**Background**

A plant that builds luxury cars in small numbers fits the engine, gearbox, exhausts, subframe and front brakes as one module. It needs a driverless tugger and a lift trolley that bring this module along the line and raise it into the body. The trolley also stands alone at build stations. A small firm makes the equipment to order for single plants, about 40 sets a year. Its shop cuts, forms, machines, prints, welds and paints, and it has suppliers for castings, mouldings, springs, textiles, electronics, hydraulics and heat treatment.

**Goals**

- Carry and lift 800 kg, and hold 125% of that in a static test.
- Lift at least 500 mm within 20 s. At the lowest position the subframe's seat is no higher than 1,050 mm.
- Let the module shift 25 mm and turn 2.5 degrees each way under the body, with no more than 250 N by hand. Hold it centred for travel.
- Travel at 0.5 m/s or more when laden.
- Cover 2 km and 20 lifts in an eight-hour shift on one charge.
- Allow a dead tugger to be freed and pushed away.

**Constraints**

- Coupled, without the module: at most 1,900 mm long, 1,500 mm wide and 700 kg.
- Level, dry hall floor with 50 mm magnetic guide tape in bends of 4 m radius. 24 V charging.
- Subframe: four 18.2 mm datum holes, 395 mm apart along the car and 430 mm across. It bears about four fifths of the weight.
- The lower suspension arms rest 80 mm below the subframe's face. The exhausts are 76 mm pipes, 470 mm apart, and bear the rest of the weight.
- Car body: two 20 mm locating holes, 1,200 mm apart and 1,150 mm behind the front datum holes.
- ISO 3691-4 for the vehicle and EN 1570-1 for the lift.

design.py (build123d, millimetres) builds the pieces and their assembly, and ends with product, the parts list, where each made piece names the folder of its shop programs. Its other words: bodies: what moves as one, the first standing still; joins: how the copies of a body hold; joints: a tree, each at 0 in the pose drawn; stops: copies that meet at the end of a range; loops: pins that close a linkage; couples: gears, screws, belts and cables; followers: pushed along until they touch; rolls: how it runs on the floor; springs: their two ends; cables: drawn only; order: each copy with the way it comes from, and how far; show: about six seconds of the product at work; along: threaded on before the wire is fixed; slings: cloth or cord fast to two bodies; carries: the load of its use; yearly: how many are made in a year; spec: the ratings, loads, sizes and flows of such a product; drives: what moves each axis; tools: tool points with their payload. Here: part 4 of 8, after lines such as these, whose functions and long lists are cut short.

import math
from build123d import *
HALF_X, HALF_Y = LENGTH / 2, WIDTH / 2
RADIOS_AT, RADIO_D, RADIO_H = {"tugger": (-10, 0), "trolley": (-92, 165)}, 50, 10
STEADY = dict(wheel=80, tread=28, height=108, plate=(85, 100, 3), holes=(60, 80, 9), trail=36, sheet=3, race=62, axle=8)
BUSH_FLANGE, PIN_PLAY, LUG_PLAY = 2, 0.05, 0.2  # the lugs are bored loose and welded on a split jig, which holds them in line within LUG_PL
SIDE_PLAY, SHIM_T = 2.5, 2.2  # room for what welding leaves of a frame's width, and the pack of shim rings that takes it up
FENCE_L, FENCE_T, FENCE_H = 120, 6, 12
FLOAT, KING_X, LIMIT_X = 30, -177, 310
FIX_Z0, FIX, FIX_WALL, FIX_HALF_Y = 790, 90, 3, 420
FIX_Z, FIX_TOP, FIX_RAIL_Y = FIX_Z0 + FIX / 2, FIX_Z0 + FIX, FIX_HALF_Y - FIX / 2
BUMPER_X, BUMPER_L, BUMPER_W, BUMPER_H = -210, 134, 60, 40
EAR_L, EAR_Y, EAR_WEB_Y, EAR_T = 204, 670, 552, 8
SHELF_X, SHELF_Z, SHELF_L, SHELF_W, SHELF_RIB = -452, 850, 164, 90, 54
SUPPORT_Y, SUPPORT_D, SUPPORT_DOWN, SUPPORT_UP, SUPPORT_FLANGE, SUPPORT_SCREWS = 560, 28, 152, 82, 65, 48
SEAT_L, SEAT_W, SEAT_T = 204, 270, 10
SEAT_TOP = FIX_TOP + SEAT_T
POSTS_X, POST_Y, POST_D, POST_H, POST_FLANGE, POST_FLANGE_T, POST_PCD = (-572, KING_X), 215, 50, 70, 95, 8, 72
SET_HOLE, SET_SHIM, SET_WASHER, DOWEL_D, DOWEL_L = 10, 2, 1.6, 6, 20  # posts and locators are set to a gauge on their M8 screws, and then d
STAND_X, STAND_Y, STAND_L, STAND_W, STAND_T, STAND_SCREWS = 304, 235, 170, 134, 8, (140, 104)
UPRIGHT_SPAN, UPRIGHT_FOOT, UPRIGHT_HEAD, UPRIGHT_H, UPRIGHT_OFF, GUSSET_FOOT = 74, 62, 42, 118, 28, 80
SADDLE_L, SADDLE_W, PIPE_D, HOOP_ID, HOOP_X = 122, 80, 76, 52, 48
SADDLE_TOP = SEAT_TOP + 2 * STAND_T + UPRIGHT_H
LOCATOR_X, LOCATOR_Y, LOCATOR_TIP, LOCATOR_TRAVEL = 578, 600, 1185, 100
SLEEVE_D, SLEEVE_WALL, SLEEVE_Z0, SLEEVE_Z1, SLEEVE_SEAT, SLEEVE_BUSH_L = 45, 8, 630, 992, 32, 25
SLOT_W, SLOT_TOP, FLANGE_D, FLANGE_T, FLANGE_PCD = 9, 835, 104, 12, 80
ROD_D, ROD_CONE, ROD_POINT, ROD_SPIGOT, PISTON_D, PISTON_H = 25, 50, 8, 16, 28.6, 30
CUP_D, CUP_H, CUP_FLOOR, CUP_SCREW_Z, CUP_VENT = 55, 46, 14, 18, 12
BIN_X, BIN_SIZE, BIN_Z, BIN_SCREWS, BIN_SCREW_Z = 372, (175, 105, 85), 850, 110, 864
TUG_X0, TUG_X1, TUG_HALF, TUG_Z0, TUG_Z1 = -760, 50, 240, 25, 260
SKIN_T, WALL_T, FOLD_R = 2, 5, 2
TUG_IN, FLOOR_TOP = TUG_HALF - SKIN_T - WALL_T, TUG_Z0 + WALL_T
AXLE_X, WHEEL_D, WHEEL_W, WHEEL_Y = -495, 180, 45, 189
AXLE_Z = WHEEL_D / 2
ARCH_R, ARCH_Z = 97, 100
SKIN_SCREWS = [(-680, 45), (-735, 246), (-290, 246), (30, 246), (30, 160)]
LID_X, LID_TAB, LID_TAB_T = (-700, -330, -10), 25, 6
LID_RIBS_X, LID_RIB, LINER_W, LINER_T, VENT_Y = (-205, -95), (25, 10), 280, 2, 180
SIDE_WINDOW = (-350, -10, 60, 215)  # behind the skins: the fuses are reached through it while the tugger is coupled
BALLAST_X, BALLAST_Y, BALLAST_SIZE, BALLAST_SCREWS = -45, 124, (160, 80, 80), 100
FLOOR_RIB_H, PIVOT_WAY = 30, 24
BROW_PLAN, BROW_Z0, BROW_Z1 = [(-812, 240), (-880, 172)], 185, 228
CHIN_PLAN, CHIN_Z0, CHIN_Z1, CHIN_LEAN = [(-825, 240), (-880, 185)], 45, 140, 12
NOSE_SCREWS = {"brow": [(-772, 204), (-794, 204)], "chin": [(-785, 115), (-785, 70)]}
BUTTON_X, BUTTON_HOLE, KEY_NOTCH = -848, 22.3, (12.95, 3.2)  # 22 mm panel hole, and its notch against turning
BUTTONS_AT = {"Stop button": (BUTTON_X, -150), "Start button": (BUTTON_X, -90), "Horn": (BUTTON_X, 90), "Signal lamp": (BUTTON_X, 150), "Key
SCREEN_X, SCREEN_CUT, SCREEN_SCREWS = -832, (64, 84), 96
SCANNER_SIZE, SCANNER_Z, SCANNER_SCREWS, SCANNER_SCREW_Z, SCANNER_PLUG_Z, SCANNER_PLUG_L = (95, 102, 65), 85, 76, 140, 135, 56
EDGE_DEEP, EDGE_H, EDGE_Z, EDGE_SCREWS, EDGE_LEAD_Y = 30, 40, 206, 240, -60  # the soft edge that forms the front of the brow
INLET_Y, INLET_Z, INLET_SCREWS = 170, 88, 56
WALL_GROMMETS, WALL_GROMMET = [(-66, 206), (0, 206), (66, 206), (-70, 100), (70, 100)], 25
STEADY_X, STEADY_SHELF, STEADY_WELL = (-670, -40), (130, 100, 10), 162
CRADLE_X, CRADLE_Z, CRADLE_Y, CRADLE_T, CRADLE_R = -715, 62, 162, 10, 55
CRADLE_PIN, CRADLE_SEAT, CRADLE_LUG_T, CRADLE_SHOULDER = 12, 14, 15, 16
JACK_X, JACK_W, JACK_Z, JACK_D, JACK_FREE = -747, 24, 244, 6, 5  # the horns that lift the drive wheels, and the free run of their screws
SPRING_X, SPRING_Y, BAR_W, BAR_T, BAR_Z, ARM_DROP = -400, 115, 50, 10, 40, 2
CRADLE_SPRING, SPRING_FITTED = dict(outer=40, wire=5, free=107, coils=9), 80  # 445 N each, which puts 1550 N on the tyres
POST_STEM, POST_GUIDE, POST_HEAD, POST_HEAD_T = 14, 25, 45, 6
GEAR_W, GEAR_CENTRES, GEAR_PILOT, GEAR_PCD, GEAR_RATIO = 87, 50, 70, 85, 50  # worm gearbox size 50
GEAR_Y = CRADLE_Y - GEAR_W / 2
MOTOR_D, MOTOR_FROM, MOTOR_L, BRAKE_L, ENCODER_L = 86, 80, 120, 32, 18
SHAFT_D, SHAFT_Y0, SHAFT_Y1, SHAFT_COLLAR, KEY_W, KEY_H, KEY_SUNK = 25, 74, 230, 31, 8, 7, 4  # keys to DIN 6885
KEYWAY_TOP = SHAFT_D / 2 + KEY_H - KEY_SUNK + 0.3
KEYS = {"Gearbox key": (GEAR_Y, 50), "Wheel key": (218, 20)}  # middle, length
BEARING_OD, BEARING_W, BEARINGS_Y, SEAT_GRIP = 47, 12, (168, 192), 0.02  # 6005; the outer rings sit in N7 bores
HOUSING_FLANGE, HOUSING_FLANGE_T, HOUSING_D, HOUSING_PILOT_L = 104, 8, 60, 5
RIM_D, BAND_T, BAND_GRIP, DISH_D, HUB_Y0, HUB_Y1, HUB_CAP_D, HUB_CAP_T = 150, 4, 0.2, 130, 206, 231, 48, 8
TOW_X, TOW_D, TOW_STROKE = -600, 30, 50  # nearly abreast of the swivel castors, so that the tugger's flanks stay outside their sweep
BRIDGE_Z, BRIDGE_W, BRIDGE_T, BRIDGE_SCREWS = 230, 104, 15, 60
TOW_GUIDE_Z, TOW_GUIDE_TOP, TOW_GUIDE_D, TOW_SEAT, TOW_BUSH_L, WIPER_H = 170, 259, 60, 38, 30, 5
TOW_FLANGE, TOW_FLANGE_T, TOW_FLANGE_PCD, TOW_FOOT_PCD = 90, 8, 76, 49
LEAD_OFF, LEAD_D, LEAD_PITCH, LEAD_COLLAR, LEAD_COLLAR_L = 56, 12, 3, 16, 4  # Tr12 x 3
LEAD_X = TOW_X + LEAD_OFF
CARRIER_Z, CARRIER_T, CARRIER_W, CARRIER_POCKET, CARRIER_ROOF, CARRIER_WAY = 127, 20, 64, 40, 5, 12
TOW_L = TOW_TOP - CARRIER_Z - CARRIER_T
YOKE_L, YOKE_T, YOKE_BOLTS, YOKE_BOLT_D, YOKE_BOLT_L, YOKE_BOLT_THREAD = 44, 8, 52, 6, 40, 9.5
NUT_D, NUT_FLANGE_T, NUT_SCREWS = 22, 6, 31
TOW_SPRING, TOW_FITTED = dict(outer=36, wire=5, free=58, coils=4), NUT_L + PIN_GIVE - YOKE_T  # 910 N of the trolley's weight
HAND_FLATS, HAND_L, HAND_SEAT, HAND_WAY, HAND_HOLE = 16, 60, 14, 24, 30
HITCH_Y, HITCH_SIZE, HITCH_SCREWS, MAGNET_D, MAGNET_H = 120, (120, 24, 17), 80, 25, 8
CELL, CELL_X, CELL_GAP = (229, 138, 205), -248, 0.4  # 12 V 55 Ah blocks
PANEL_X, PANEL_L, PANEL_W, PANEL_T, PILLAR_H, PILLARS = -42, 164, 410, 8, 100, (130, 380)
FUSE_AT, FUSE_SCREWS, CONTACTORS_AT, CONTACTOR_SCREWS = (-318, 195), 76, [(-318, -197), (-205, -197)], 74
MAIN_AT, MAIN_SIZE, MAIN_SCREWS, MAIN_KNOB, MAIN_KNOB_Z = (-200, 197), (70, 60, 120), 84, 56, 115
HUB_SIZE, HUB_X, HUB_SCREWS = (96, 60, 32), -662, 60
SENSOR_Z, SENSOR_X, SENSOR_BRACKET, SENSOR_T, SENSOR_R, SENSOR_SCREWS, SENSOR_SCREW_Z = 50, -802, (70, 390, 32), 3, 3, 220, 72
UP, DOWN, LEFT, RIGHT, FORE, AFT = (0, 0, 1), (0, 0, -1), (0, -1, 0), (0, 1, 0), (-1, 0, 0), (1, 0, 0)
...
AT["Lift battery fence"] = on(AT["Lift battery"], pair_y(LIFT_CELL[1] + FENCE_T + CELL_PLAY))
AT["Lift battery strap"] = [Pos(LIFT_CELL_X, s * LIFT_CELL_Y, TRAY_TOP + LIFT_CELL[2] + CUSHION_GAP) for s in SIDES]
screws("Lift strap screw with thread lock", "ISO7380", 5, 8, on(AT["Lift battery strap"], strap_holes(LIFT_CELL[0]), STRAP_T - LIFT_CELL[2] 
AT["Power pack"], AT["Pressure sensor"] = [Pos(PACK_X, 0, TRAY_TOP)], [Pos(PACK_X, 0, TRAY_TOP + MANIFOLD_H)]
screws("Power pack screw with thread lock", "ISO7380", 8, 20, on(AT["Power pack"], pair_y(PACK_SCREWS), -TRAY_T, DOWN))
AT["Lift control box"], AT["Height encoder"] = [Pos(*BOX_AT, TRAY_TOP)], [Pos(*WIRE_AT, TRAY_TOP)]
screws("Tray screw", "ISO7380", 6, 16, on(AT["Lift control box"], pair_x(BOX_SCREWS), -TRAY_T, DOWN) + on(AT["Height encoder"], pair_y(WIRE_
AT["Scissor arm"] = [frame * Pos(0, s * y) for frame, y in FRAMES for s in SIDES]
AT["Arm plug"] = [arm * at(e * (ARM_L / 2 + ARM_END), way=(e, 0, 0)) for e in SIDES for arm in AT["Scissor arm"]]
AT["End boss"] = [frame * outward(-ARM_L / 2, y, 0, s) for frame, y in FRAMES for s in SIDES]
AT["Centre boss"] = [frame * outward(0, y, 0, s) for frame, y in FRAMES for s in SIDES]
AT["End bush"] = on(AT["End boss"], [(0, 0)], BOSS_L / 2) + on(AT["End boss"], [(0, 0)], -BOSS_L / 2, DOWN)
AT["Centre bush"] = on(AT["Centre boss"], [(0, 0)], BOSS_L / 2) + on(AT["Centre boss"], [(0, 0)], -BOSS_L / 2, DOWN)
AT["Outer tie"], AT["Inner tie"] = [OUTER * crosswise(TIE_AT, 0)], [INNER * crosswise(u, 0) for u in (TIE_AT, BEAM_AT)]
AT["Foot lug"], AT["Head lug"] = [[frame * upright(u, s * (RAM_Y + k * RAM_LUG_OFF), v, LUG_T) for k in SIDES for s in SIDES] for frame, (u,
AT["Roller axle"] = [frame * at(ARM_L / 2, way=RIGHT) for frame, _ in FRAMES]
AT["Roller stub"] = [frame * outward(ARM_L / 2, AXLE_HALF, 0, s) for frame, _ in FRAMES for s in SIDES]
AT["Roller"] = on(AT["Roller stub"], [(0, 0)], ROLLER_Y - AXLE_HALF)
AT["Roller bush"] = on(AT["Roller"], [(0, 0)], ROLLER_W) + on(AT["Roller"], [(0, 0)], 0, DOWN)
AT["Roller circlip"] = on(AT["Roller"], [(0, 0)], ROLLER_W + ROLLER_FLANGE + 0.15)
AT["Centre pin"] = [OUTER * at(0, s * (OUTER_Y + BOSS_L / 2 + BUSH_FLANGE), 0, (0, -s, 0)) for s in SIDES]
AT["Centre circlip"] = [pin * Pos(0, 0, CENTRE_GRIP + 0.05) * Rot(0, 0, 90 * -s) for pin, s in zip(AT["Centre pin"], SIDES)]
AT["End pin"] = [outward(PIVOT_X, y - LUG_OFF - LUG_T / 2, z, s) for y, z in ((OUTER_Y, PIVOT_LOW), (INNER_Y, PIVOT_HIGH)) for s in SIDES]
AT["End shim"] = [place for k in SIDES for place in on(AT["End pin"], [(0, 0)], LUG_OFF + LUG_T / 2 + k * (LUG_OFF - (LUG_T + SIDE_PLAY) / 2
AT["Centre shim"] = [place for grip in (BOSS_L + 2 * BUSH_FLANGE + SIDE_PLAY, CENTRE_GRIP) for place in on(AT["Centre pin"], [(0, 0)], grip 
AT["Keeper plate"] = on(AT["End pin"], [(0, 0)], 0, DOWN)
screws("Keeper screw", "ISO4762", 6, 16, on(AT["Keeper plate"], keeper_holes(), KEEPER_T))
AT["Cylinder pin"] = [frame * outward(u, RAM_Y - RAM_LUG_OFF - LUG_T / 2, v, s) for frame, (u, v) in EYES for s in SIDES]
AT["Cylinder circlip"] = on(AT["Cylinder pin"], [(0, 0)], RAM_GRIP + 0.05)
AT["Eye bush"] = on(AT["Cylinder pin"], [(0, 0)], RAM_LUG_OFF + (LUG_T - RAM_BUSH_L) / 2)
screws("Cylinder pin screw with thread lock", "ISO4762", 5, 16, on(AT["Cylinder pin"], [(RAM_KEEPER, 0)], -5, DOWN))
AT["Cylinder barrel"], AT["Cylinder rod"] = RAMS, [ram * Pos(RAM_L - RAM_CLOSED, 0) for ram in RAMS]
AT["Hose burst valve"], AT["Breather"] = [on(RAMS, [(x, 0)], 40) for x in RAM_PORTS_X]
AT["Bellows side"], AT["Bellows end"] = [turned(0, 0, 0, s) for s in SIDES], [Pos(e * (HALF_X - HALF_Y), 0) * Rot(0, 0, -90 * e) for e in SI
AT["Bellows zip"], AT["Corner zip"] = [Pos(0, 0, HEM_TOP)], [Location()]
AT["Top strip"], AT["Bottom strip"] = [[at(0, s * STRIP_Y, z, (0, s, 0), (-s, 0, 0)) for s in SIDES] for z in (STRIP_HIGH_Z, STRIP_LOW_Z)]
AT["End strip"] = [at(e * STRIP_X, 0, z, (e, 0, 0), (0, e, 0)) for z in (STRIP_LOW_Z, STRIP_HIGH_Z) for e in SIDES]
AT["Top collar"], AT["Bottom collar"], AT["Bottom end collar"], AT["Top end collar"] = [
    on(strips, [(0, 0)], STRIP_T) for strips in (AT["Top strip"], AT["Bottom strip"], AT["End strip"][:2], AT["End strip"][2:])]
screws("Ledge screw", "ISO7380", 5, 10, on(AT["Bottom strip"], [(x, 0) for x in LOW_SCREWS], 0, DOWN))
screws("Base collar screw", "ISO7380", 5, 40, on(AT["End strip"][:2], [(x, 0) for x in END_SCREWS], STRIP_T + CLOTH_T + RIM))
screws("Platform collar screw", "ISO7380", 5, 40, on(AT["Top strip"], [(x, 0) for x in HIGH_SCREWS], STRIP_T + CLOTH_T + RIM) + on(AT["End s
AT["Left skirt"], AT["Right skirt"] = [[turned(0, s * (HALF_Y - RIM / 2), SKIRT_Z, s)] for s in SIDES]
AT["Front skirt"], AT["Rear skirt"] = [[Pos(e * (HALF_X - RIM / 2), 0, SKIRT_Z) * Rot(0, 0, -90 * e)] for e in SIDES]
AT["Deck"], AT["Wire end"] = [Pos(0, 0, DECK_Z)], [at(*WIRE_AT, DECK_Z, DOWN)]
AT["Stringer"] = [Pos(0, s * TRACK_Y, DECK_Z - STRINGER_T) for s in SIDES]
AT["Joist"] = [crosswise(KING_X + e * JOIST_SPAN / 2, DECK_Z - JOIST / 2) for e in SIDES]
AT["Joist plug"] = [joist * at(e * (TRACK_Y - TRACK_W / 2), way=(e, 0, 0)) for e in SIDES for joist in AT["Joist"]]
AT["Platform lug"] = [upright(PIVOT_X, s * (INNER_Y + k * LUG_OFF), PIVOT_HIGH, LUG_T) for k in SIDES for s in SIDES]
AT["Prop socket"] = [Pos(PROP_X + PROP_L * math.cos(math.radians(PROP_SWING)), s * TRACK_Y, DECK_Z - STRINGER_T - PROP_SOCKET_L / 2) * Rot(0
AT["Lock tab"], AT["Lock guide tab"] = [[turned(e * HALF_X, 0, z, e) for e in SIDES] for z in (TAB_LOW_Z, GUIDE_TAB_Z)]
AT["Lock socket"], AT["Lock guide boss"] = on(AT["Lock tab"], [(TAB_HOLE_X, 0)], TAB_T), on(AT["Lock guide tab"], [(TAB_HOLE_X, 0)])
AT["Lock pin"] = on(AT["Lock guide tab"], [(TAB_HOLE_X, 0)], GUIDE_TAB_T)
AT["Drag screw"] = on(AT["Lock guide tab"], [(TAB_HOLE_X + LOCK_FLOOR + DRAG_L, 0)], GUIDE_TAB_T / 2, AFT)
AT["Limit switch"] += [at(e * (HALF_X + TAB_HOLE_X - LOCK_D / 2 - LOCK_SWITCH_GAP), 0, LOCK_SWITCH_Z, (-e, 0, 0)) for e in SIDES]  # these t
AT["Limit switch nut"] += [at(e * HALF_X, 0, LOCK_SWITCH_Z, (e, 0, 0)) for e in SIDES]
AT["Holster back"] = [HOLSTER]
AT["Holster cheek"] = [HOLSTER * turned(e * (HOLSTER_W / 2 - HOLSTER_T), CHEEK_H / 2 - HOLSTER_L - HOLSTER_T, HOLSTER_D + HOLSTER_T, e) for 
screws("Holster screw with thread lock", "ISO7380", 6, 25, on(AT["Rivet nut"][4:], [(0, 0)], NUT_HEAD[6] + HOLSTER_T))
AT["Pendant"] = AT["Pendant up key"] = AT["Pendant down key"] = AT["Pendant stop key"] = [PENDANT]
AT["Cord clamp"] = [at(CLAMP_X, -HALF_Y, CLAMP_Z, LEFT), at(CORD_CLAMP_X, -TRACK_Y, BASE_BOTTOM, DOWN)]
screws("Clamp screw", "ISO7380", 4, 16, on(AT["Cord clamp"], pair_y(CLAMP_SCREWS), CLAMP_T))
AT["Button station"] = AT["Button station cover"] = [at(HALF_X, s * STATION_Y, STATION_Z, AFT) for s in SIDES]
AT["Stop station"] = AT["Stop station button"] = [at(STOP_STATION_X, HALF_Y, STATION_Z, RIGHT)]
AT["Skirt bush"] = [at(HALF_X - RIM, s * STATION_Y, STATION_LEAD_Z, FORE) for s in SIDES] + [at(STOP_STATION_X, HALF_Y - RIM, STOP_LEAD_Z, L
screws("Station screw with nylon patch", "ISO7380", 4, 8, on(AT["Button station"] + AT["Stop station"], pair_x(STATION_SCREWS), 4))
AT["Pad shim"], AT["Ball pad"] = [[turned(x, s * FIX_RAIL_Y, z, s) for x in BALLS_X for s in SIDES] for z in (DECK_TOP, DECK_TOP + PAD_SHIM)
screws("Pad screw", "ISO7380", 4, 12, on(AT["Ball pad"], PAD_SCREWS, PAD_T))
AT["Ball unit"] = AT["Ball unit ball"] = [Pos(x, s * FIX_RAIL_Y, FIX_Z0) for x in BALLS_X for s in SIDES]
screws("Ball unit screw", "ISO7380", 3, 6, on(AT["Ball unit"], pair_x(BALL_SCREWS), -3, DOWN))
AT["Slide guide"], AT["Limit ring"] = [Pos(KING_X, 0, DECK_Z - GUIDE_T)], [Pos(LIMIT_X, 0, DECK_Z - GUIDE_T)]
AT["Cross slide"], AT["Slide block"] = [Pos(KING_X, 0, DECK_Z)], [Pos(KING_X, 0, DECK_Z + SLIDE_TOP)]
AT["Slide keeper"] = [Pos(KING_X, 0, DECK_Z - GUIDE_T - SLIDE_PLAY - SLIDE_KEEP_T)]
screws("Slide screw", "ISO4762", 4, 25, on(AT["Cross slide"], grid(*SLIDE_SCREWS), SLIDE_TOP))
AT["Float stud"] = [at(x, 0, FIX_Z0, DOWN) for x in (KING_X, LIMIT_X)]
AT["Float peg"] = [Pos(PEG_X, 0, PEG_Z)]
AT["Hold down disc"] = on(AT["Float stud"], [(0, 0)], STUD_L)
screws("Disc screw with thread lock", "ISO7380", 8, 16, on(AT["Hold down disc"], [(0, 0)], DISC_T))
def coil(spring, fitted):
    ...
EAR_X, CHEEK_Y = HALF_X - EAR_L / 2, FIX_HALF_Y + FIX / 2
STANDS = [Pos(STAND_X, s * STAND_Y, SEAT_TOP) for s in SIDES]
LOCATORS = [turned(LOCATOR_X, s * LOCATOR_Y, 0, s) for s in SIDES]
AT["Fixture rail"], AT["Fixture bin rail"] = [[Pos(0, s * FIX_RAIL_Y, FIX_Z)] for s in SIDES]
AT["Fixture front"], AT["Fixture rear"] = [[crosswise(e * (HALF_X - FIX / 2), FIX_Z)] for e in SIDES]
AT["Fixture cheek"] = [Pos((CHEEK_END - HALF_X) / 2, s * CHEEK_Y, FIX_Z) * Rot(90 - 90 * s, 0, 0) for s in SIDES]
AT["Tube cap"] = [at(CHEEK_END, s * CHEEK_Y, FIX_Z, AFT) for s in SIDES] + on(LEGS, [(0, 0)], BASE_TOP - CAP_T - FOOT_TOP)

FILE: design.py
AT["Fixture cross tube"] = [crosswise(x, FIX_Z) for x in (KING_X, LIMIT_X)]
AT["Side block"] = [Pos(BUMPER_X, s * (FIX_HALF_Y + BUMPER_W / 2), FIX_Z) for s in SIDES]
AT["Ear stub"] = [Pos(0, s * (EAR_WEB_Y + FIX_HALF_Y) / 2) * crosswise(HALF_X - EAR_L + FIX / 2, FIX_Z) for s in SIDES]
AT["Ear web"] = [outward(EAR_X, EAR_WEB_Y, FIX_Z, s) for s in SIDES]
AT["Ear plate"] = [at(LOCATOR_X, s * LOCATOR_Y, FIX_TOP + EAR_T * (s < 0), (0, 0, s)) for s in SIDES]
AT["Ear rib"] = [at(EAR_X + e * (EAR_L - EAR_T - 4) / 2 - s * EAR_T / 2, s * (EAR_WEB_Y + EAR_T), FIX_TOP, (s, 0, 0), (0, s, 0)) for e, s in CORNERS]
AT["Shelf"] = [turned(SHELF_X, s * (FIX_HALF_Y + FIX + SHELF_W / 2), SHELF_Z, s) for s in SIDES]
AT["Shelf rib"] = [at(SHELF_X + e * (SHELF_L - EAR_T - 6) / 2 - s * EAR_T / 2, s * (FIX_HALF_Y + FIX), SHELF_Z, (s, 0, 0), (0, s, 0)) for e, s in CORNERS]
AT["Arm support"] = [Pos(SHELF_X, s * SUPPORT_Y, SHELF_Z + EAR_T) for s in SIDES]
screws("Support screw", "ISO4762", 6, 16, on(AT["Arm support"], pair_x(SUPPORT_SCREWS), 8))
AT["Post seat"] = [turned(x, s * POST_Y, FIX_TOP, s) for x in POSTS_X for s in SIDES]
AT["Post"] = AT["Post shim"] = on(AT["Post seat"], [(0, 0)], SEAT_T)
AT["Post nest"], AT["Blade nest"], AT["Post rest"] = [on(posts, [(0, 0)], POST_H) for posts in (AT["Post"][:1], AT["Post"][1:2], AT["Post"][2:])]
screws("Post screw", "ISO4762", 8, 20, on(AT["Post"], circle_of(POST_PCD), SET_SHIM + POST_FLANGE_T + SET_WASHER))
AT["Stand seat"], AT["Stand base"] = [turned(STAND_X, s * STAND_Y, FIX_TOP, s) for s in SIDES], STANDS
AT["Stand upright"] = [upright(STAND_X + e * UPRIGHT_SPAN / 2, s * (STAND_Y + UPRIGHT_OFF + STAND_T / 2), SEAT_TOP + STAND_T, STAND_T) for e, s in CORNERS]
AT["Stand gusset"] = [at(STAND_X + e * UPRIGHT_SPAN / 2 + s * STAND_T / 2, s * (STAND_Y + UPRIGHT_OFF), SEAT_TOP + STAND_T, (-s, 0, 0), (0, -s, 0)) for e, s in CORNERS]
AT["Stand saddle"] = on(STANDS, [(0, 0)], STAND_T + UPRIGHT_H)
AT["Stand hoop"] = [at(STAND_X + HOOP_X, s * STAND_Y, SADDLE_TOP, AFT) for s in SIDES]
screws("Stand screw with thread lock", "ISO4762", 8, 16, on(STANDS, grid(*STAND_SCREWS), STAND_T))
AT["Locator sleeve"] = AT["Locator spring"] = AT["Locator cup"] = on(LOCATORS, [(0, 0)], SLEEVE_Z0)
AT["Locator flange"] = on(LOCATORS, [(0, 0)], FIX_TOP + EAR_T)
AT["Locator bush"] = on(LOCATORS, [(0, 0)], SLEEVE_Z1 - SLEEVE_BUSH_L)
AT["Locator rod"] = AT["Locator piston"] = on(LOCATORS, [(0, 0)], SLOT_TOP)
screws("Locator screw", "ISO4762", 8, 25, on(AT["Locator flange"], circle_of(FLANGE_PCD), FLANGE_T + SET_WASHER))
AT["Setting washer"] = on(AT["Post screw"] + AT["Locator screw"], [(0, 0)], -SET_WASHER)
AT["Dowel"] = on(AT["Post seat"], pair_x(POST_PCD), 1) + on(AT["Locator flange"], pair_x(FLANGE_PCD), -EAR_T)
screws("Guide screw with thread lock", "ISO4762", 5, 20, on(LOCATORS, [(0, PISTON_D / 2)], SLOT_TOP, RIGHT))
screws("Cup screw with thread lock", "ISO7380", 6, 12, on(LOCATORS, [(0, 0.3 - CUP_D / 2)], SLEEVE_Z0 + CUP_SCREW_Z, LEFT))
AT["Parts bin"] = [Pos(BIN_X, FIX_HALF_Y + NUT_HEAD[5], BIN_Z)]
AT["Bin rivet nut"] = [at(BIN_X + x, FIX_HALF_Y, BIN_SCREW_Z, RIGHT) for x, _ in pair_x(BIN_SCREWS)]
screws("Bin screw", "ISO7380", 5, 20, on(AT["Parts bin"], [(x, 2.5) for x, _ in pair_x(BIN_SCREWS)], BIN_SCREW_Z - BIN_Z, RIGHT))


# ------------------------------------------------------------------ tugger: chassis and shell
def strap_places():
    return [(CELL_X, y) for y, _ in strap_holes(2 * CELL[1] + CELL_GAP)]


def switchgear_places():
    units = [(MAIN_AT, MAIN_SCREWS), (FUSE_AT, FUSE_SCREWS), *[(place, CONTACTOR_SCREWS) for place in CONTACTORS_AT]]
    return [(x + dx, y) for (x, y), span in units for dx, _ in pair_x(span)]


def make_floor():
    with BuildPart() as floor:
        block(TUG_X0, TUG_X1 - WALL_T, -TUG_IN, TUG_IN, 0, WALL_T)
        for s in SIDES:  # wells for the wheels and the gearboxes
            block(AXLE_X - ARCH_R, AXLE_X + ARCH_R - 20, *sorted((s * (WHEEL_Y - 6), s * (TUG_IN + 10))), 0, WALL_T, 5, CUT)
            block(AXLE_X - 68, AXLE_X + 68, *sorted((s * (GEAR_Y - GEAR_W / 2 - 8), s * TUG_IN)), 0, WALL_T, 5, CUT)
        holes(STEADY_WELL, [(x, 0) for x in STEADY_X])
        holes(CLEAR[8], [(SPRING_X, s * SPRING_Y) for s in SIDES] + [(BALLAST_X + x, s * BALLAST_Y) for x, _ in pair_x(BALLAST_SCREWS) for s in SIDES])
        holes(CLEAR[6], [(PANEL_X + x, y) for x, y in grid(*PILLARS)])
        holes(5, strap_places() + switchgear_places())
    return floor.part


def make_floor_rib():
    """Fences the batteries in front, and leads the pull of the spring posts to the sides."""
    with BuildPart() as rib:
        slab(2 * TUG_IN, FENCE_T, 0, FLOOR_RIB_H)
    return rib.part


def wheel_arch(thick):
    barrel(2 * ARCH_R, 0, thick, CUT, Pos(AXLE_X, ARCH_Z))
    block(AXLE_X - ARCH_R, AXLE_X + ARCH_R, 0, ARCH_Z, 0, thick, mode=CUT)


def bridge_holes():
    return [(TOW_X + x, BRIDGE_Z + BRIDGE_T / 2) for x, _ in pair_x(BRIDGE_SCREWS)]


def make_chassis_side():
    """Two fingers in front carry the brow and the chin."""
    with BuildPart() as side:
        block(TUG_X0, TUG_X1 - WALL_T, TUG_Z0, TUG_Z1, 0, WALL_T)
        block(BROW_PLAN[0][0] + 9, TUG_X0 + 10, BROW_Z0 + 4, BROW_Z1 - 8, 0, WALL_T, 4)
        block(CHIN_PLAN[0][0] + 25, TUG_X0 + 10, CHIN_Z0 + 10, CHIN_Z1 - 10, 0, WALL_T, 4)
        wheel_arch(WALL_T)
        block(*SIDE_WINDOW, 0, WALL_T, 25, CUT)
        holes(5, SKIN_SCREWS + NOSE_SCREWS["brow"] + NOSE_SCREWS["chin"])
        holes(CLEAR[8], bridge_holes())
        holes(PIVOT_WAY, [(CRADLE_X, CRADLE_Z)])  # way for the cradle's pivot screw
    return side.part


def make_side_skin():
    with BuildPart() as skin:
        block(TUG_X0, TUG_X1, TUG_Z0, TUG_Z1, 0, SKIN_T)
        wheel_arch(SKIN_T)
        holes(CLEAR[5], SKIN_SCREWS)
        holes(16, bridge_holes())
    return skin.part


def make_switch_skin():
    """On the right side; it comes off over the main switch's handle."""
    with BuildPart() as skin:
        add(make_side_skin())
        holes(MAIN_KNOB + 6, [(MAIN_AT[0], MAIN_KNOB_Z)])
    return skin.part

def make_bulkhead():
    with BuildPart() as wall:
        block(-TUG_IN, TUG_IN, FLOOR_TOP, TUG_Z1, 0, WALL_T)
        holes(WALL_GROMMET, WALL_GROMMETS)
        holes(CLEAR[5], [(y, SCANNER_SCREW_Z) for y, _ in pair_x(SCANNER_SCREWS)])
        holes(20, [(0, SCANNER_PLUG_Z)])
        holes(5, [(y, SENSOR_SCREW_Z) for y, _ in pair_x(SENSOR_SCREWS)])
        with BuildSketch():
            with Locations(*[(s * (CRADLE_Y + CRADLE_T / 2), JACK_Z) for s in SIDES]):
                SlotCenterToCenter(4, CLEAR[JACK_D] + 0.4, rotation=90)
        extrude(amount=WALL_T, mode=CUT)
    return wall.part


def make_tail_plate():
    with BuildPart() as wall:
        block(-TUG_IN - WALL_T, TUG_IN + WALL_T, TUG_Z0, TUG_Z1, 0, WALL_T)
        holes(CLEAR[5], [(INLET_Y, INLET_Z + z) for _, z in pair_y(INLET_SCREWS)])
        holes(30, [(INLET_Y, INLET_Z)])
    return wall.part


def make_castor_shelf():
    """Drawn about the castor; its root is at +x."""
    dx, dy, thick = STEADY_SHELF
    root = TUG_X1 - WALL_T - STEADY_X[1]
    with BuildPart() as shelf:
        block(root - dx, root, -dy / 2, dy / 2, 0, thick, 3)
        holes(8, grid(*STEADY["holes"][:2]))
        holes(5, [(STEADY_X[0] - HUB_X, y) for _, y in pair_y(HUB_SCREWS)])
    return shelf.part


def make_lid_tab():
    with BuildPart() as tab:
        slab(LID_TAB + 5, LID_TAB, -LID_TAB_T, 0, 2)
        holes(5, [(0, 0)])
    return tab.part


def make_ballast():
    """With both blocks the tail stays down under braking until the tyres slip; under pull the trolley holds the nose down."""
    dx, dy, high = BALLAST_SIZE
    with BuildPart() as weight:
        slab(dx, dy, 0, high)
        bores(8, [(x, y, 0) for x, y in pair_x(BALLAST_SCREWS)], UP, 18)
    return weight.part


LID_HOLES = [(x, s * (TUG_IN - LID_TAB / 2)) for x in LID_X for s in SIDES]


def make_lid():
    with BuildPart() as lid:
        block(TUG_X0, TUG_X1, -TUG_HALF, TUG_HALF, 0, SKIN_T, 2)
        holes(TOW_D + 4, [(TOW_X, 0)])
        holes(HAND_HOLE, [(LEAD_X, 0)])
        holes(BUTTON_HOLE, [RADIOS_AT["tugger"]])
        block(TOW_X - HITCH_SIZE[0] / 2 - 1, TOW_X + HITCH_SIZE[0] / 2 + 1, HITCH_Y - HITCH_SIZE[1] / 2 - 1, HITCH_Y + HITCH_SIZE[1] / 2 + 1, 0, SKIN_T, 4, CUT)
        holes(CLEAR[5], LID_HOLES)
        with BuildSketch():  # vents for the batteries' gas and the drives' heat
            with Locations((sum(LID_RIBS_X) / 2, 0)):
                with GridLocations(12, 2 * VENT_Y, 6, 2):
                    SlotOverall(50, 5, rotation=90)
        extrude(amount=SKIN_T, mode=CUT)
    return lid.part


def make_lid_rib():
    """Two of them carry a foot on the lid. They are flat enough to pass over the batteries' booted terminals."""
    with BuildPart() as rib:
        slab(2 * TUG_IN - 6, LID_RIB[0], -LID_RIB[1], 0)
    return rib.part


def make_lid_liner():
    with BuildPart() as liner:
        slab(LID_RIBS_X[1] - LID_RIBS_X[0] - LID_RIB[0] - 8, LINER_W, -LINER_T, 0, 5)
    return liner.part


def make_lid_plug():
    """The socket spanner that draws the pin by hand is pushed through its slit membrane."""
    with BuildPart() as plug:
        add(grommet(HAND_HOLE, HAND_HOLE - 4, SKIN_T))
        barrel(HAND_HOLE, 0, 2)
    return plug.part


def nose_tray(plan, drop, lean):
    """Adds a top whose underside lies on z = 0, with five flanges folded down; the front three lean in. Gives the flanges' planes."""
    rim = [Vector(x, -y) for x, y in [(TUG_X0 - 0.5, TUG_HALF), *plan]] + [Vector(x, y) for x, y in [*plan[::-1], (TUG_X0 - 0.5, TUG_HALF)]]
    angles = [90, 90 + lean, 90 + lean, 90 + lean, 90]
    ways = [(b - a).normalized() for a, b in zip(rim, rim[1:])]
    edges = [Axis(a + way.cross(Vector(UP)) * (FOLD_R + SKIN_T) * math.tan(math.radians(angle / 2)), way) for a, way, angle in zip(rim, ways, angles)]
    corners = [edges[0].position, *[a.intersect(b) for a, b in zip(edges, edges[1:])], edges[-1].position + rim[-1] - rim[-2]]
    add(plate([(p.X, p.Y) for p in corners], SKIN_T, 0))
    spans = [(a + way * (k > 0) * 2, b - way * (k < 4) * 2) for k, (a, b, way) in enumerate(zip(corners, corners[1:], ways))]
    legs = [fold(a, b, -angle, SKIN_T, FOLD_R) for (a, b), angle in zip(spans, angles)]
    for k, (leg, (a, b)) in enumerate(zip(legs, spans)):
        deep = (drop - SKIN_T + leg.origin.Z) / -leg.y_dir.Z

        def seam(other, v, plain):
            """Where this flange ends, 0.4 short of its neighbour."""
            if not 0 <= other < 5:
                return plain
            return (-0.4 - legs[other].to_local_coords(leg.from_local_coords((0, v))).Z) / leg.x_dir.dot(legs[other].z_dir)

        wide = (b - a).length
        start = [(0, 0), (wide, 0)]
        flange(leg, start + [(seam(k + 1, v, wide), v) for v in (5, deep)] + [(seam(k - 1, v, 0), v) for v in (deep, 5)], SKIN_T)
    return legs


def nose_holes(which, top):
    for s in SIDES:
        bores(CLEAR[5], [(x, s * TUG_HALF, z - top + SKIN_T) for x, z in NOSE_SCREWS[which]], (0, -s, 0), SKIN_T)


FACET = (Vector(BROW_PLAN[0]) + Vector(BROW_PLAN[1])) / 2
EDGE_SEATS = [at(BROW_PLAN[1][0], y, way=AFT) for _, y in pair_y(EDGE_SCREWS)] + [at(FACET.X, s * FACET.Y, 0, (1, -s, 0), UP) for s in SIDES]  # on the brow's outside, looking in


def make_brow():
    """The console over the scanner."""
    key_x, key_y = BUTTONS_AT["Key switch"]
    with BuildPart() as brow:
        nose_tray(BROW_PLAN, BROW_Z1 - BROW_Z0, 0)
        nose_holes("brow", BROW_Z1)
        holes(BUTTON_HOLE, BUTTONS_AT.values())
        block(SCREEN_X - SCREEN_CUT[0] / 2, SCREEN_X + SCREEN_CUT[0] / 2, -SCREEN_CUT[1] / 2, SCREEN_CUT[1] / 2, 0, SKIN_T, 2, CUT)
        holes(CLEAR[3], [(SCREEN_X, y) for _, y in pair_y(SCREEN_SCREWS)])
        block(key_x, key_x + KEY_NOTCH[0], key_y - KEY_NOTCH[1] / 2, key_y + KEY_NOTCH[1] / 2, 0, SKIN_T, mode=CUT)
        for place, d in [(place, CLEAR[4]) for place in EDGE_SEATS] + [(at(BROW_PLAN[1][0], EDGE_LEAD_Y, way=AFT), 8)]:
            barrel(d, -1, SKIN_T + 1, CUT, Pos(0, 0, EDGE_Z - BROW_Z1 + SKIN_T) * place)
    return brow.part


def make_chin():
    with BuildPart() as chin:
        nose_tray(CHIN_PLAN, CHIN_Z1 - CHIN_Z0, CHIN_LEAN)
        nose_holes("chin", CHIN_Z1)
        block(TUG_X0 - SCANNER_SIZE[0] - 2, TUG_X0 + 20, -SCANNER_SIZE[1] / 2 - 2, SCANNER_SIZE[1] / 2 + 2, 0, SKIN_T, 8, CUT)
    return chin.part


def make_tugger_castor_plate():
    return castor_head(STEADY)


def make_tugger_castor_fork():
    return castor_fork(STEADY)


def make_tugger_castor_centre():
    return castor_centre(STEADY)


def make_tugger_castor_tread():
    return tread(STEADY["wheel"], STEADY["wheel"] - 20, STEADY["tread"])


def make_wall_grommet():
    return grommet(WALL_GROMMET, 19, WALL_T)


STEADIES = [Pos(x, 0, STEADY["height"]) for x in STEADY_X]
AT["Floor"], AT["Lid"] = [Pos(0, 0, TUG_Z0)], [Pos(0, 0, TUG_Z1)]
AT["Chassis side"] = [upright(0, s * (TUG_IN + WALL_T / 2), 0, WALL_T) for s in SIDES]
AT["Side skin"], AT["Switch skin"] = [[upright(0, s * (TUG_HALF - SKIN_T / 2), 0, SKIN_T)] for s in SIDES]
AT["Bulkhead"], AT["Tail plate"] = [at(TUG_X0, way=AFT)], [at(TUG_X1 - WALL_T, way=AFT)]
AT["Castor shelf"] = [turned(x, 0, STEADY["height"], e) for x, e in zip(STEADY_X, SIDES)]
AT["Lid tab"] = on(AT["Lid"], LID_HOLES)
AT["Lid rib"], AT["Lid liner"] = [crosswise(x, TUG_Z1) for x in LID_RIBS_X], [Pos(sum(LID_RIBS_X) / 2, 0, TUG_Z1)]
AT["Lid plug"] = [Pos(LEAD_X, 0, TUG_Z1 + SKIN_T)]
AT["Ballast"] = [Pos(BALLAST_X, s * BALLAST_Y, FLOOR_TOP) for s in SIDES]
screws("Ballast screw with thread lock", "ISO7380", 8, 20, on(AT["Ballast"], pair_x(BALLAST_SCREWS), -WALL_T, DOWN))
AT["Brow"], AT["Chin"] = [Pos(0, 0, BROW_Z1 - SKIN_T)], [Pos(0, 0, CHIN_Z1 - SKIN_T)]
screws("Lid screw with thread lock", "ISO7380", 5, 8, on(AT["Lid"], LID_HOLES, SKIN_T))
screws("Skin screw with thread lock", "ISO7380", 5, 8, [outward(x, TUG_HALF, z, s) for x, z in SKIN_SCREWS + NOSE_SCREWS["brow"] + NOSE_SCREWS["chin"] for s in SIDES])
AT["Tugger castor plate"] = AT["Tugger castor fork"] = STEADIES
AT["Tugger castor centre"] = AT["Tugger castor tread"] = [at(x + STEADY["trail"], 0, STEADY["wheel"] / 2, RIGHT) for x in STEADY_X]
screws("Tugger castor bolt with thread lock", "ISO4017", 8, 12, on(STEADIES, grid(*STEADY["holes"][:2]), -STEADY["plate"][2], DOWN))
AT["Wall grommet"] = [at(TUG_X0, y, z, FORE) for y, z in WALL_GROMMETS]


# ------------------------------------------------------------------ tugger: drive cradle
def make_cradle_arm():
    """Drawn about the axle. A screw draws its horn forward: that lifts the wheel, so that a dead tugger can be pushed on its castors."""
    front, top = JACK_X - AXLE_X, JACK_Z - AXLE_Z + 10
    pivot, tail, low = (CRADLE_X - AXLE_X, CRADLE_Z - AXLE_Z), SPRING_X + BAR_W / 2 - AXLE_X, BAR_Z - AXLE_Z - ARM_DROP
    with BuildPart() as arm:
        add(plate([(pivot[0], pivot[1] + 20), (pivot[0], pivot[1] - 20), (0, low), (tail, low), (tail, low + 26), (35, 30), (-35, 30), (-75, 0)], CRADLE_T, 0))
        add(plate([(pivot[0] - 16, pivot[1]), (pivot[0] + 16, pivot[1]), (front + JACK_W, top - 20), (front + JACK_W, top), (front, top), (front, top - 20)], CRADLE_T, 0))
        bores(JACK_D, [(front, top - 10, CRADLE_T / 2)], AFT, JACK_W)
        barrel(2 * CRADLE_R, 0, CRADLE_T)
        barrel(40, 0, CRADLE_T, place=Pos(*pivot))
        holes(GEAR_PILOT, [(0, 0)])
        holes(CLEAR[8], circle_of(GEAR_PCD))
        holes(CRADLE_SEAT, [pivot])
    return arm.part


def make_cradle_bar():
    with BuildPart() as bar:
        slab(BAR_W, 2 * CRADLE_Y, 0, BAR_T)
        holes(POST_STEM + 4, pair_y(2 * SPRING_Y))
    return bar.part


def make_cradle_lug():
    foot = FLOOR_TOP - CRADLE_Z
    with BuildPart() as lug:
        add(plate([(-28, foot), (28, foot), (14, 16), (-14, 16)], CRADLE_LUG_T, 3))
        holes(10, [(0, 0)])
    return lug.part


def make_cradle_bush():
    return wrapped_bush(CRADLE_PIN, CRADLE_SEAT, CRADLE_T, 0.6)


def make_cradle_shim():
    return ring(18, CRADLE_PIN + 0.1, 0, SHIM_T)


def make_cradle_pivot():
    return shoulder_screw(CRADLE_PIN, CRADLE_SHOULDER, 10, 16, 18, 8)


def make_spring_post():
    """Stands on the floor: its head seats the spring, and its shoulder is the cradle's bump stop."""
    bar = BAR_Z + BAR_T - FLOOR_TOP
    head, bump = bar + SPRING_FITTED, bar + BAR_Z - FLOOR_TOP + 0.5
    with BuildPart() as post:
        barrel(POST_STEM, 0, bump)
        barrel(POST_GUIDE, bump, head)
        barrel(POST_HEAD - 1, head, head + POST_HEAD_T)
        lead_in(post, 0.5, (POST_STEM, 0), (POST_HEAD - 1, head + POST_HEAD_T))
        barrel(8, 0, 28, CUT)  # its screw is long enough to draw the spring down
    return post.part


def make_cradle_spring():
    return coil(CRADLE_SPRING, SPRING_FITTED)


WORM_AXIS = at(0, 0, GEAR_CENTRES, FORE)
AXLE_AXIS = at(way=RIGHT)
GEAR_TAPS = [t for s in SIDES for t in taps(8, [(x, s * GEAR_W / 2, z) for x, z in circle_of(GEAR_PCD)], (0, -s, 0), 15)]
MOTOR_END = MOTOR_FROM + MOTOR_L


def make_gearbox():
    """Drawn about its hollow shaft, which lies along y; the motor points forward."""
    with BuildPart() as case:
        add(upright(0, 0, 0, GEAR_W) * plate(oblong(-60, 60, -60, 84), GEAR_W, 14))
        barrel(GEAR_PILOT - 0.05, -GEAR_W / 2 - 3, GEAR_W / 2 + 3, place=AXLE_AXIS)
        barrel(56, 60, MOTOR_FROM, place=WORM_AXIS)
        barrel(MOTOR_D, MOTOR_FROM - 10, MOTOR_FROM, place=WORM_AXIS)
        barrel(84, -16, 16, CUT, AXLE_AXIS)
        barrel(40.06, -GEAR_W, GEAR_W, CUT, AXLE_AXIS)
        barrel(28, -30, 30, CUT, WORM_AXIS)
        barrel(14.06, -50, MOTOR_FROM, CUT, WORM_AXIS)
        cut_taps(GEAR_TAPS)
    return case.part


def keyway(length):
    """In a hub about z, toward +x."""
    block(0, KEYWAY_TOP, -KEY_W / 2, KEY_W / 2, -length, length, mode=CUT)


def make_worm_wheel():
    with BuildPart() as wheel:
        barrel(40, -GEAR_W / 2 - 2, GEAR_W / 2 + 2)
        barrel(2 * GEAR_CENTRES - 21, -15.9, 15.9)
        barrel(SHAFT_D + 0.02, -GEAR_W, GEAR_W, CUT)
        keyway(GEAR_W)
    return wheel.part


def make_drive_motor():
    with BuildPart() as stator:
        barrel(MOTOR_D, MOTOR_FROM, MOTOR_END, place=WORM_AXIS)
        block(-MOTOR_END + 15, -MOTOR_END + 55, -18, 18, GEAR_CENTRES + 36, GEAR_CENTRES + 62, 3)  # terminal box
        barrel(57, MOTOR_FROM + 14, MOTOR_END - 14, CUT, WORM_AXIS)
        barrel(14.06, MOTOR_FROM, MOTOR_END, CUT, WORM_AXIS)
    return stator.part


def make_drive_rotor():
    """Worm, armature and brake disc on one shaft."""
    with BuildPart() as rotor:
        barrel(14, -49.9, MOTOR_END + BRAKE_L + 8, place=WORM_AXIS)
        barrel(20, -24, 24, place=WORM_AXIS)
        barrel(56, MOTOR_FROM + 20, MOTOR_END - 20, place=WORM_AXIS)
        barrel(58, MOTOR_END + 4.2, MOTOR_END + 9.8, place=WORM_AXIS)
    return rotor.part


def make_drive_brake():
    with BuildPart() as brake:
        barrel(76, MOTOR_END, MOTOR_END + BRAKE_L, place=WORM_AXIS)
        barrel(60, MOTOR_END + 4, MOTOR_END + 10, CUT, WORM_AXIS)
        barrel(15, MOTOR_END, MOTOR_END + BRAKE_L, CUT, WORM_AXIS)
    return brake.part


def make_drive_encoder():
    start = MOTOR_END + BRAKE_L
    with BuildPart() as encoder:
        barrel(42, start, start + ENCODER_L, place=WORM_AXIS)
        barrel(14.2, start, start + 9, CUT, WORM_AXIS)
    return encoder.part


def make_bearing_housing():
    """Along z as along the axle: z is the distance from the tugger's middle."""
    face, pilot, bore = CRADLE_Y + CRADLE_T, GEAR_PILOT - 0.05, BEARING_OD - SEAT_GRIP
    start, end = face - HOUSING_PILOT_L, BEARINGS_Y[1] + BEARING_W
    with BuildPart() as housing:
        barrel(pilot, start, face)
        barrel(HOUSING_FLANGE, face, face + HOUSING_FLANGE_T)
        barrel(HOUSING_D, face, end)
        barrel(BEARING_OD - 4, start, end, CUT)
        barrel(bore, start, BEARINGS_Y[0] + BEARING_W, CUT)
        barrel(bore, BEARINGS_Y[1], end, CUT)
        lead_in(housing, 0.6, (pilot, start), (bore, start), (bore, end), (HOUSING_D, end))
        bores(CLEAR[8], [(x, y, face) for x, y in circle_of(GEAR_PCD)], UP, HOUSING_FLANGE_T)
    return housing.part


def make_wheel_bearing_outer():
    return bearing_outer(BEARING_OD, 32, BEARING_W)


def make_wheel_bearing_inner():
    return ring(32, SHAFT_D, 0, BEARING_W)

def make_bearing_spacer():
    with BuildPart() as spacer:
        add(ring(SHAFT_COLLAR, SHAFT_D + 0.2, 0, BEARINGS_Y[1] - BEARINGS_Y[0] - BEARING_W))
    return spacer.part


def make_wheel_shim():
    return ring(32, SHAFT_D + 0.1, 0, HUB_Y0 - BEARINGS_Y[1] - BEARING_W)


def key_body(length, high, mode=Mode.ADD):
    """A round-ended key, or its seat, in a shaft about z."""
    with BuildSketch(Plane.YZ.offset(SHAFT_D / 2 - KEY_SUNK)) as outline:
        SlotOverall(length, KEY_W, rotation=90)
    with BuildPart() as key:
        extrude(outline.sketch, amount=high)
    return key.part


def make_wheel_shaft():
    with BuildPart() as shaft:
        barrel(SHAFT_D, SHAFT_Y0, SHAFT_Y1)
        barrel(SHAFT_COLLAR, BEARINGS_Y[0] - 3, BEARINGS_Y[0])
        lead_in(shaft, 0.8, (SHAFT_D, SHAFT_Y0), (SHAFT_D, SHAFT_Y1))
        barrel(8, SHAFT_Y1 - 16, SHAFT_Y1, CUT)
        for middle, length in KEYS.values():
            add(Pos(0, 0, middle) * key_body(length, KEY_H), mode=CUT)
    return shaft.part


def make_gearbox_key():
    return key_body(KEYS["Gearbox key"][1], KEY_H)


def make_wheel_key():
    return key_body(KEYS["Wheel key"][1], KEY_H)


def make_wheel_centre():
    end = WHEEL_Y + WHEEL_W
    with BuildPart() as centre:
        barrel(RIM_D + BAND_GRIP, WHEEL_Y, end)
        barrel(DISH_D, WHEEL_Y, HUB_Y0, CUT)
        barrel(DISH_D - 10, HUB_Y1, end, CUT)
        barrel(SHAFT_D + 0.02, WHEEL_Y, end, CUT)
        lead_in(centre, 1, (RIM_D + BAND_GRIP, WHEEL_Y), (RIM_D + BAND_GRIP, end), (DISH_D, WHEEL_Y), (DISH_D - 10, end))
        lead_in(centre, 0.5, (SHAFT_D + 0.02, HUB_Y0))
        keyway(2 * end)
    return centre.part


def make_drive_tyre():
    return tread(WHEEL_D, RIM_D + 2 * BAND_T, WHEEL_W)


def make_drive_tyre_band():
    return ring(RIM_D + 2 * BAND_T, RIM_D, -WHEEL_W / 2, WHEEL_W / 2)


def make_hub_cap():
    with BuildPart() as cap:
        barrel(HUB_CAP_D, 0, HUB_CAP_T)
        lead_in(cap, 1.5, (HUB_CAP_D, HUB_CAP_T))
        countersinks(8, [(0, 0, HUB_CAP_T)], DOWN, HUB_CAP_T)
    return cap.part


AXLES = [outward(AXLE_X, 0, AXLE_Z, s) for s in SIDES]
DRIVES = [Pos(AXLE_X, s * GEAR_Y, AXLE_Z) for s in SIDES]
AT["Cradle arm"] = [upright(AXLE_X, s * (CRADLE_Y + CRADLE_T / 2), AXLE_Z, CRADLE_T) for s in SIDES]
AT["Cradle bar"] = [Pos(SPRING_X, 0, BAR_Z)]
AT["Cradle lug"] = [upright(CRADLE_X, s * (CRADLE_Y - SIDE_PLAY - CRADLE_LUG_T / 2), CRADLE_Z, CRADLE_LUG_T) for s in SIDES]
AT["Cradle bush"] = [outward(CRADLE_X, CRADLE_Y, CRADLE_Z, s) for s in SIDES]
AT["Cradle pivot"] = AT["Cradle shim"] = [outward(CRADLE_X, CRADLE_Y - SIDE_PLAY, CRADLE_Z, s) for s in SIDES]
screws("Jack screw with nylon patch", "ISO4762", JACK_D, 30, [at(TUG_X0 - JACK_FREE, s * (CRADLE_Y + CRADLE_T / 2), JACK_Z, FORE) for s in SIDES])
AT["Spring post"], AT["Cradle spring"] = [[Pos(SPRING_X, s * SPRING_Y, z) for s in SIDES] for z in (FLOOR_TOP, BAR_Z + BAR_T)]
screws("Spring post screw with thread lock", "ISO7380", 8, 30, on(AT["Spring post"], [(0, 0)], -WALL_T, DOWN))
AT["Gearbox"] = AT["Drive motor"] = AT["Drive rotor"] = AT["Drive brake"] = AT["Drive encoder"] = DRIVES
AT["Worm wheel"] = on(AXLES, [(0, 0)], GEAR_Y)
AT["Bearing housing"] = AT["Wheel shaft"] = AT["Wheel centre"] = AXLES
AT["Wheel bearing outer"] = AT["Wheel bearing inner"] = [axle * Pos(0, 0, y) for y in BEARINGS_Y for axle in AXLES]
AT["Bearing spacer"], AT["Wheel shim"] = [on(AXLES, [(0, 0)], y + BEARING_W) for y in BEARINGS_Y]
AT["Gearbox key"], AT["Wheel key"] = [on(AXLES, [(0, 0)], middle) for middle, _ in KEYS.values()]
AT["Drive tyre"] = AT["Drive tyre band"] = on(AXLES, [(0, 0)], WHEEL_Y + WHEEL_W / 2)
AT["Hub cap"] = on(AXLES, [(0, 0)], HUB_Y1)
screws("Hub screw with thread lock", "ISO10642", 8, 20, on(AT["Hub cap"], [(0, 0)], HUB_CAP_T))
screws("Gearbox screw", "ISO4762", 8, 30, on(AXLES, circle_of(GEAR_PCD), CRADLE_Y + CRADLE_T + HOUSING_FLANGE_T))


# ------------------------------------------------------------------ tugger: tow pin
def make_bridge():
    with BuildPart() as bridge:
        slab(BRIDGE_W, 2 * TUG_IN, 0, BRIDGE_T, 3)
        holes(TOW_GUIDE_D, [(0, 0)])
        holes(HAND_WAY, [(LEAD_OFF, 0)])
        holes(6, circle_of(TOW_FLANGE_PCD))
        holes(4, [(x, HITCH_Y) for x, _ in pair_x(HITCH_SCREWS)])
        for s in SIDES:
            bores(8, [(x, s * TUG_IN, BRIDGE_T / 2) for x, _ in pair_x(BRIDGE_SCREWS)], (0, -s, 0), 16)
    return bridge.part


def make_pin_guide():
    seat, high, body = BRIDGE_Z + BRIDGE_T - TOW_GUIDE_Z, TOW_GUIDE_TOP - TOW_GUIDE_Z, TOW_GUIDE_D - 0.1
    with BuildPart() as guide:
        barrel(body, 0, seat)
        barrel(TOW_FLANGE - 1, seat, seat + TOW_FLANGE_T)
        barrel(TOW_SEAT + 12, seat, high)
        barrel(TOW_SEAT, 0, high, CUT)
        lead_in(guide, 0.8, (body, 0), (TOW_SEAT, 0), (TOW_SEAT, high), (TOW_SEAT + 12, high))
        holes(CLEAR[6], circle_of(TOW_FLANGE_PCD))
        bores(5, [(x, y, 0) for x, y in circle_of(TOW_FOOT_PCD)], UP, 11)
    return guide.part


def make_pin_bush():
    return ring(TOW_SEAT, TOW_D, 0, TOW_BUSH_L)


def make_pin_wiper():
    return ring(TOW_SEAT, TOW_D - PIN_PLAY, 0, WIPER_H)


def make_tow_pin():
    """Stands on its carrier at z = 0."""
    d = TOW_D - PIN_PLAY
    with BuildPart() as pin:
        barrel(d, 0, TOW_L)
        lead_in(pin, 3, (d, TOW_L))
        lead_in(pin, 0.6, (d, 0))
        barrel(10, 0, 22, CUT)
    return pin.part


def make_pin_spring():
    return coil(TOW_SPRING, TOW_FITTED)


def make_pin_carrier():
    """Rests on the spring, which stands round the lead screw: the nut is loaded along its axis alone."""
    with BuildPart() as carrier:
        block(-6, LEAD_OFF + CARRIER_POCKET / 2 + 5, -CARRIER_W / 2, CARRIER_W / 2, 0, CARRIER_T, 6)
        barrel(TOW_D + 4, 0, CARRIER_T)
        barrel(CARRIER_POCKET, 0, CARRIER_T - CARRIER_ROOF, CUT, Pos(LEAD_OFF, 0))
        holes(LEAD_COLLAR + 1, [(LEAD_OFF, 0)])
        holes(CARRIER_WAY, circle_of(TOW_FOOT_PCD)[2:])  # ways for the drive plate's screws
        countersinks(10, [(0, 0, 0)], UP, CARRIER_T)
        bores(5, [(LEAD_OFF, y, 0) for _, y in pair_y(YOKE_BOLTS)], UP, 11)
    return carrier.part


def make_nut_yoke():
    """Lies on the nut's flange and seats the spring. Its two bolts keep the nut from turning, and draw the pin down."""
    with BuildPart() as yoke:
        slab(YOKE_L, CARRIER_W, 0, YOKE_T, 6)
        holes(NUT_D + 0.3, [(0, 0)])
        holes(CLEAR[YOKE_BOLT_D], pair_y(YOKE_BOLTS))
        holes(4, pair_x(NUT_SCREWS))
    return yoke.part


def make_yoke_bolt():
    return shoulder_screw(YOKE_BOLT_D, YOKE_BOLT_L, 5, YOKE_BOLT_THREAD, 10, 4.5)
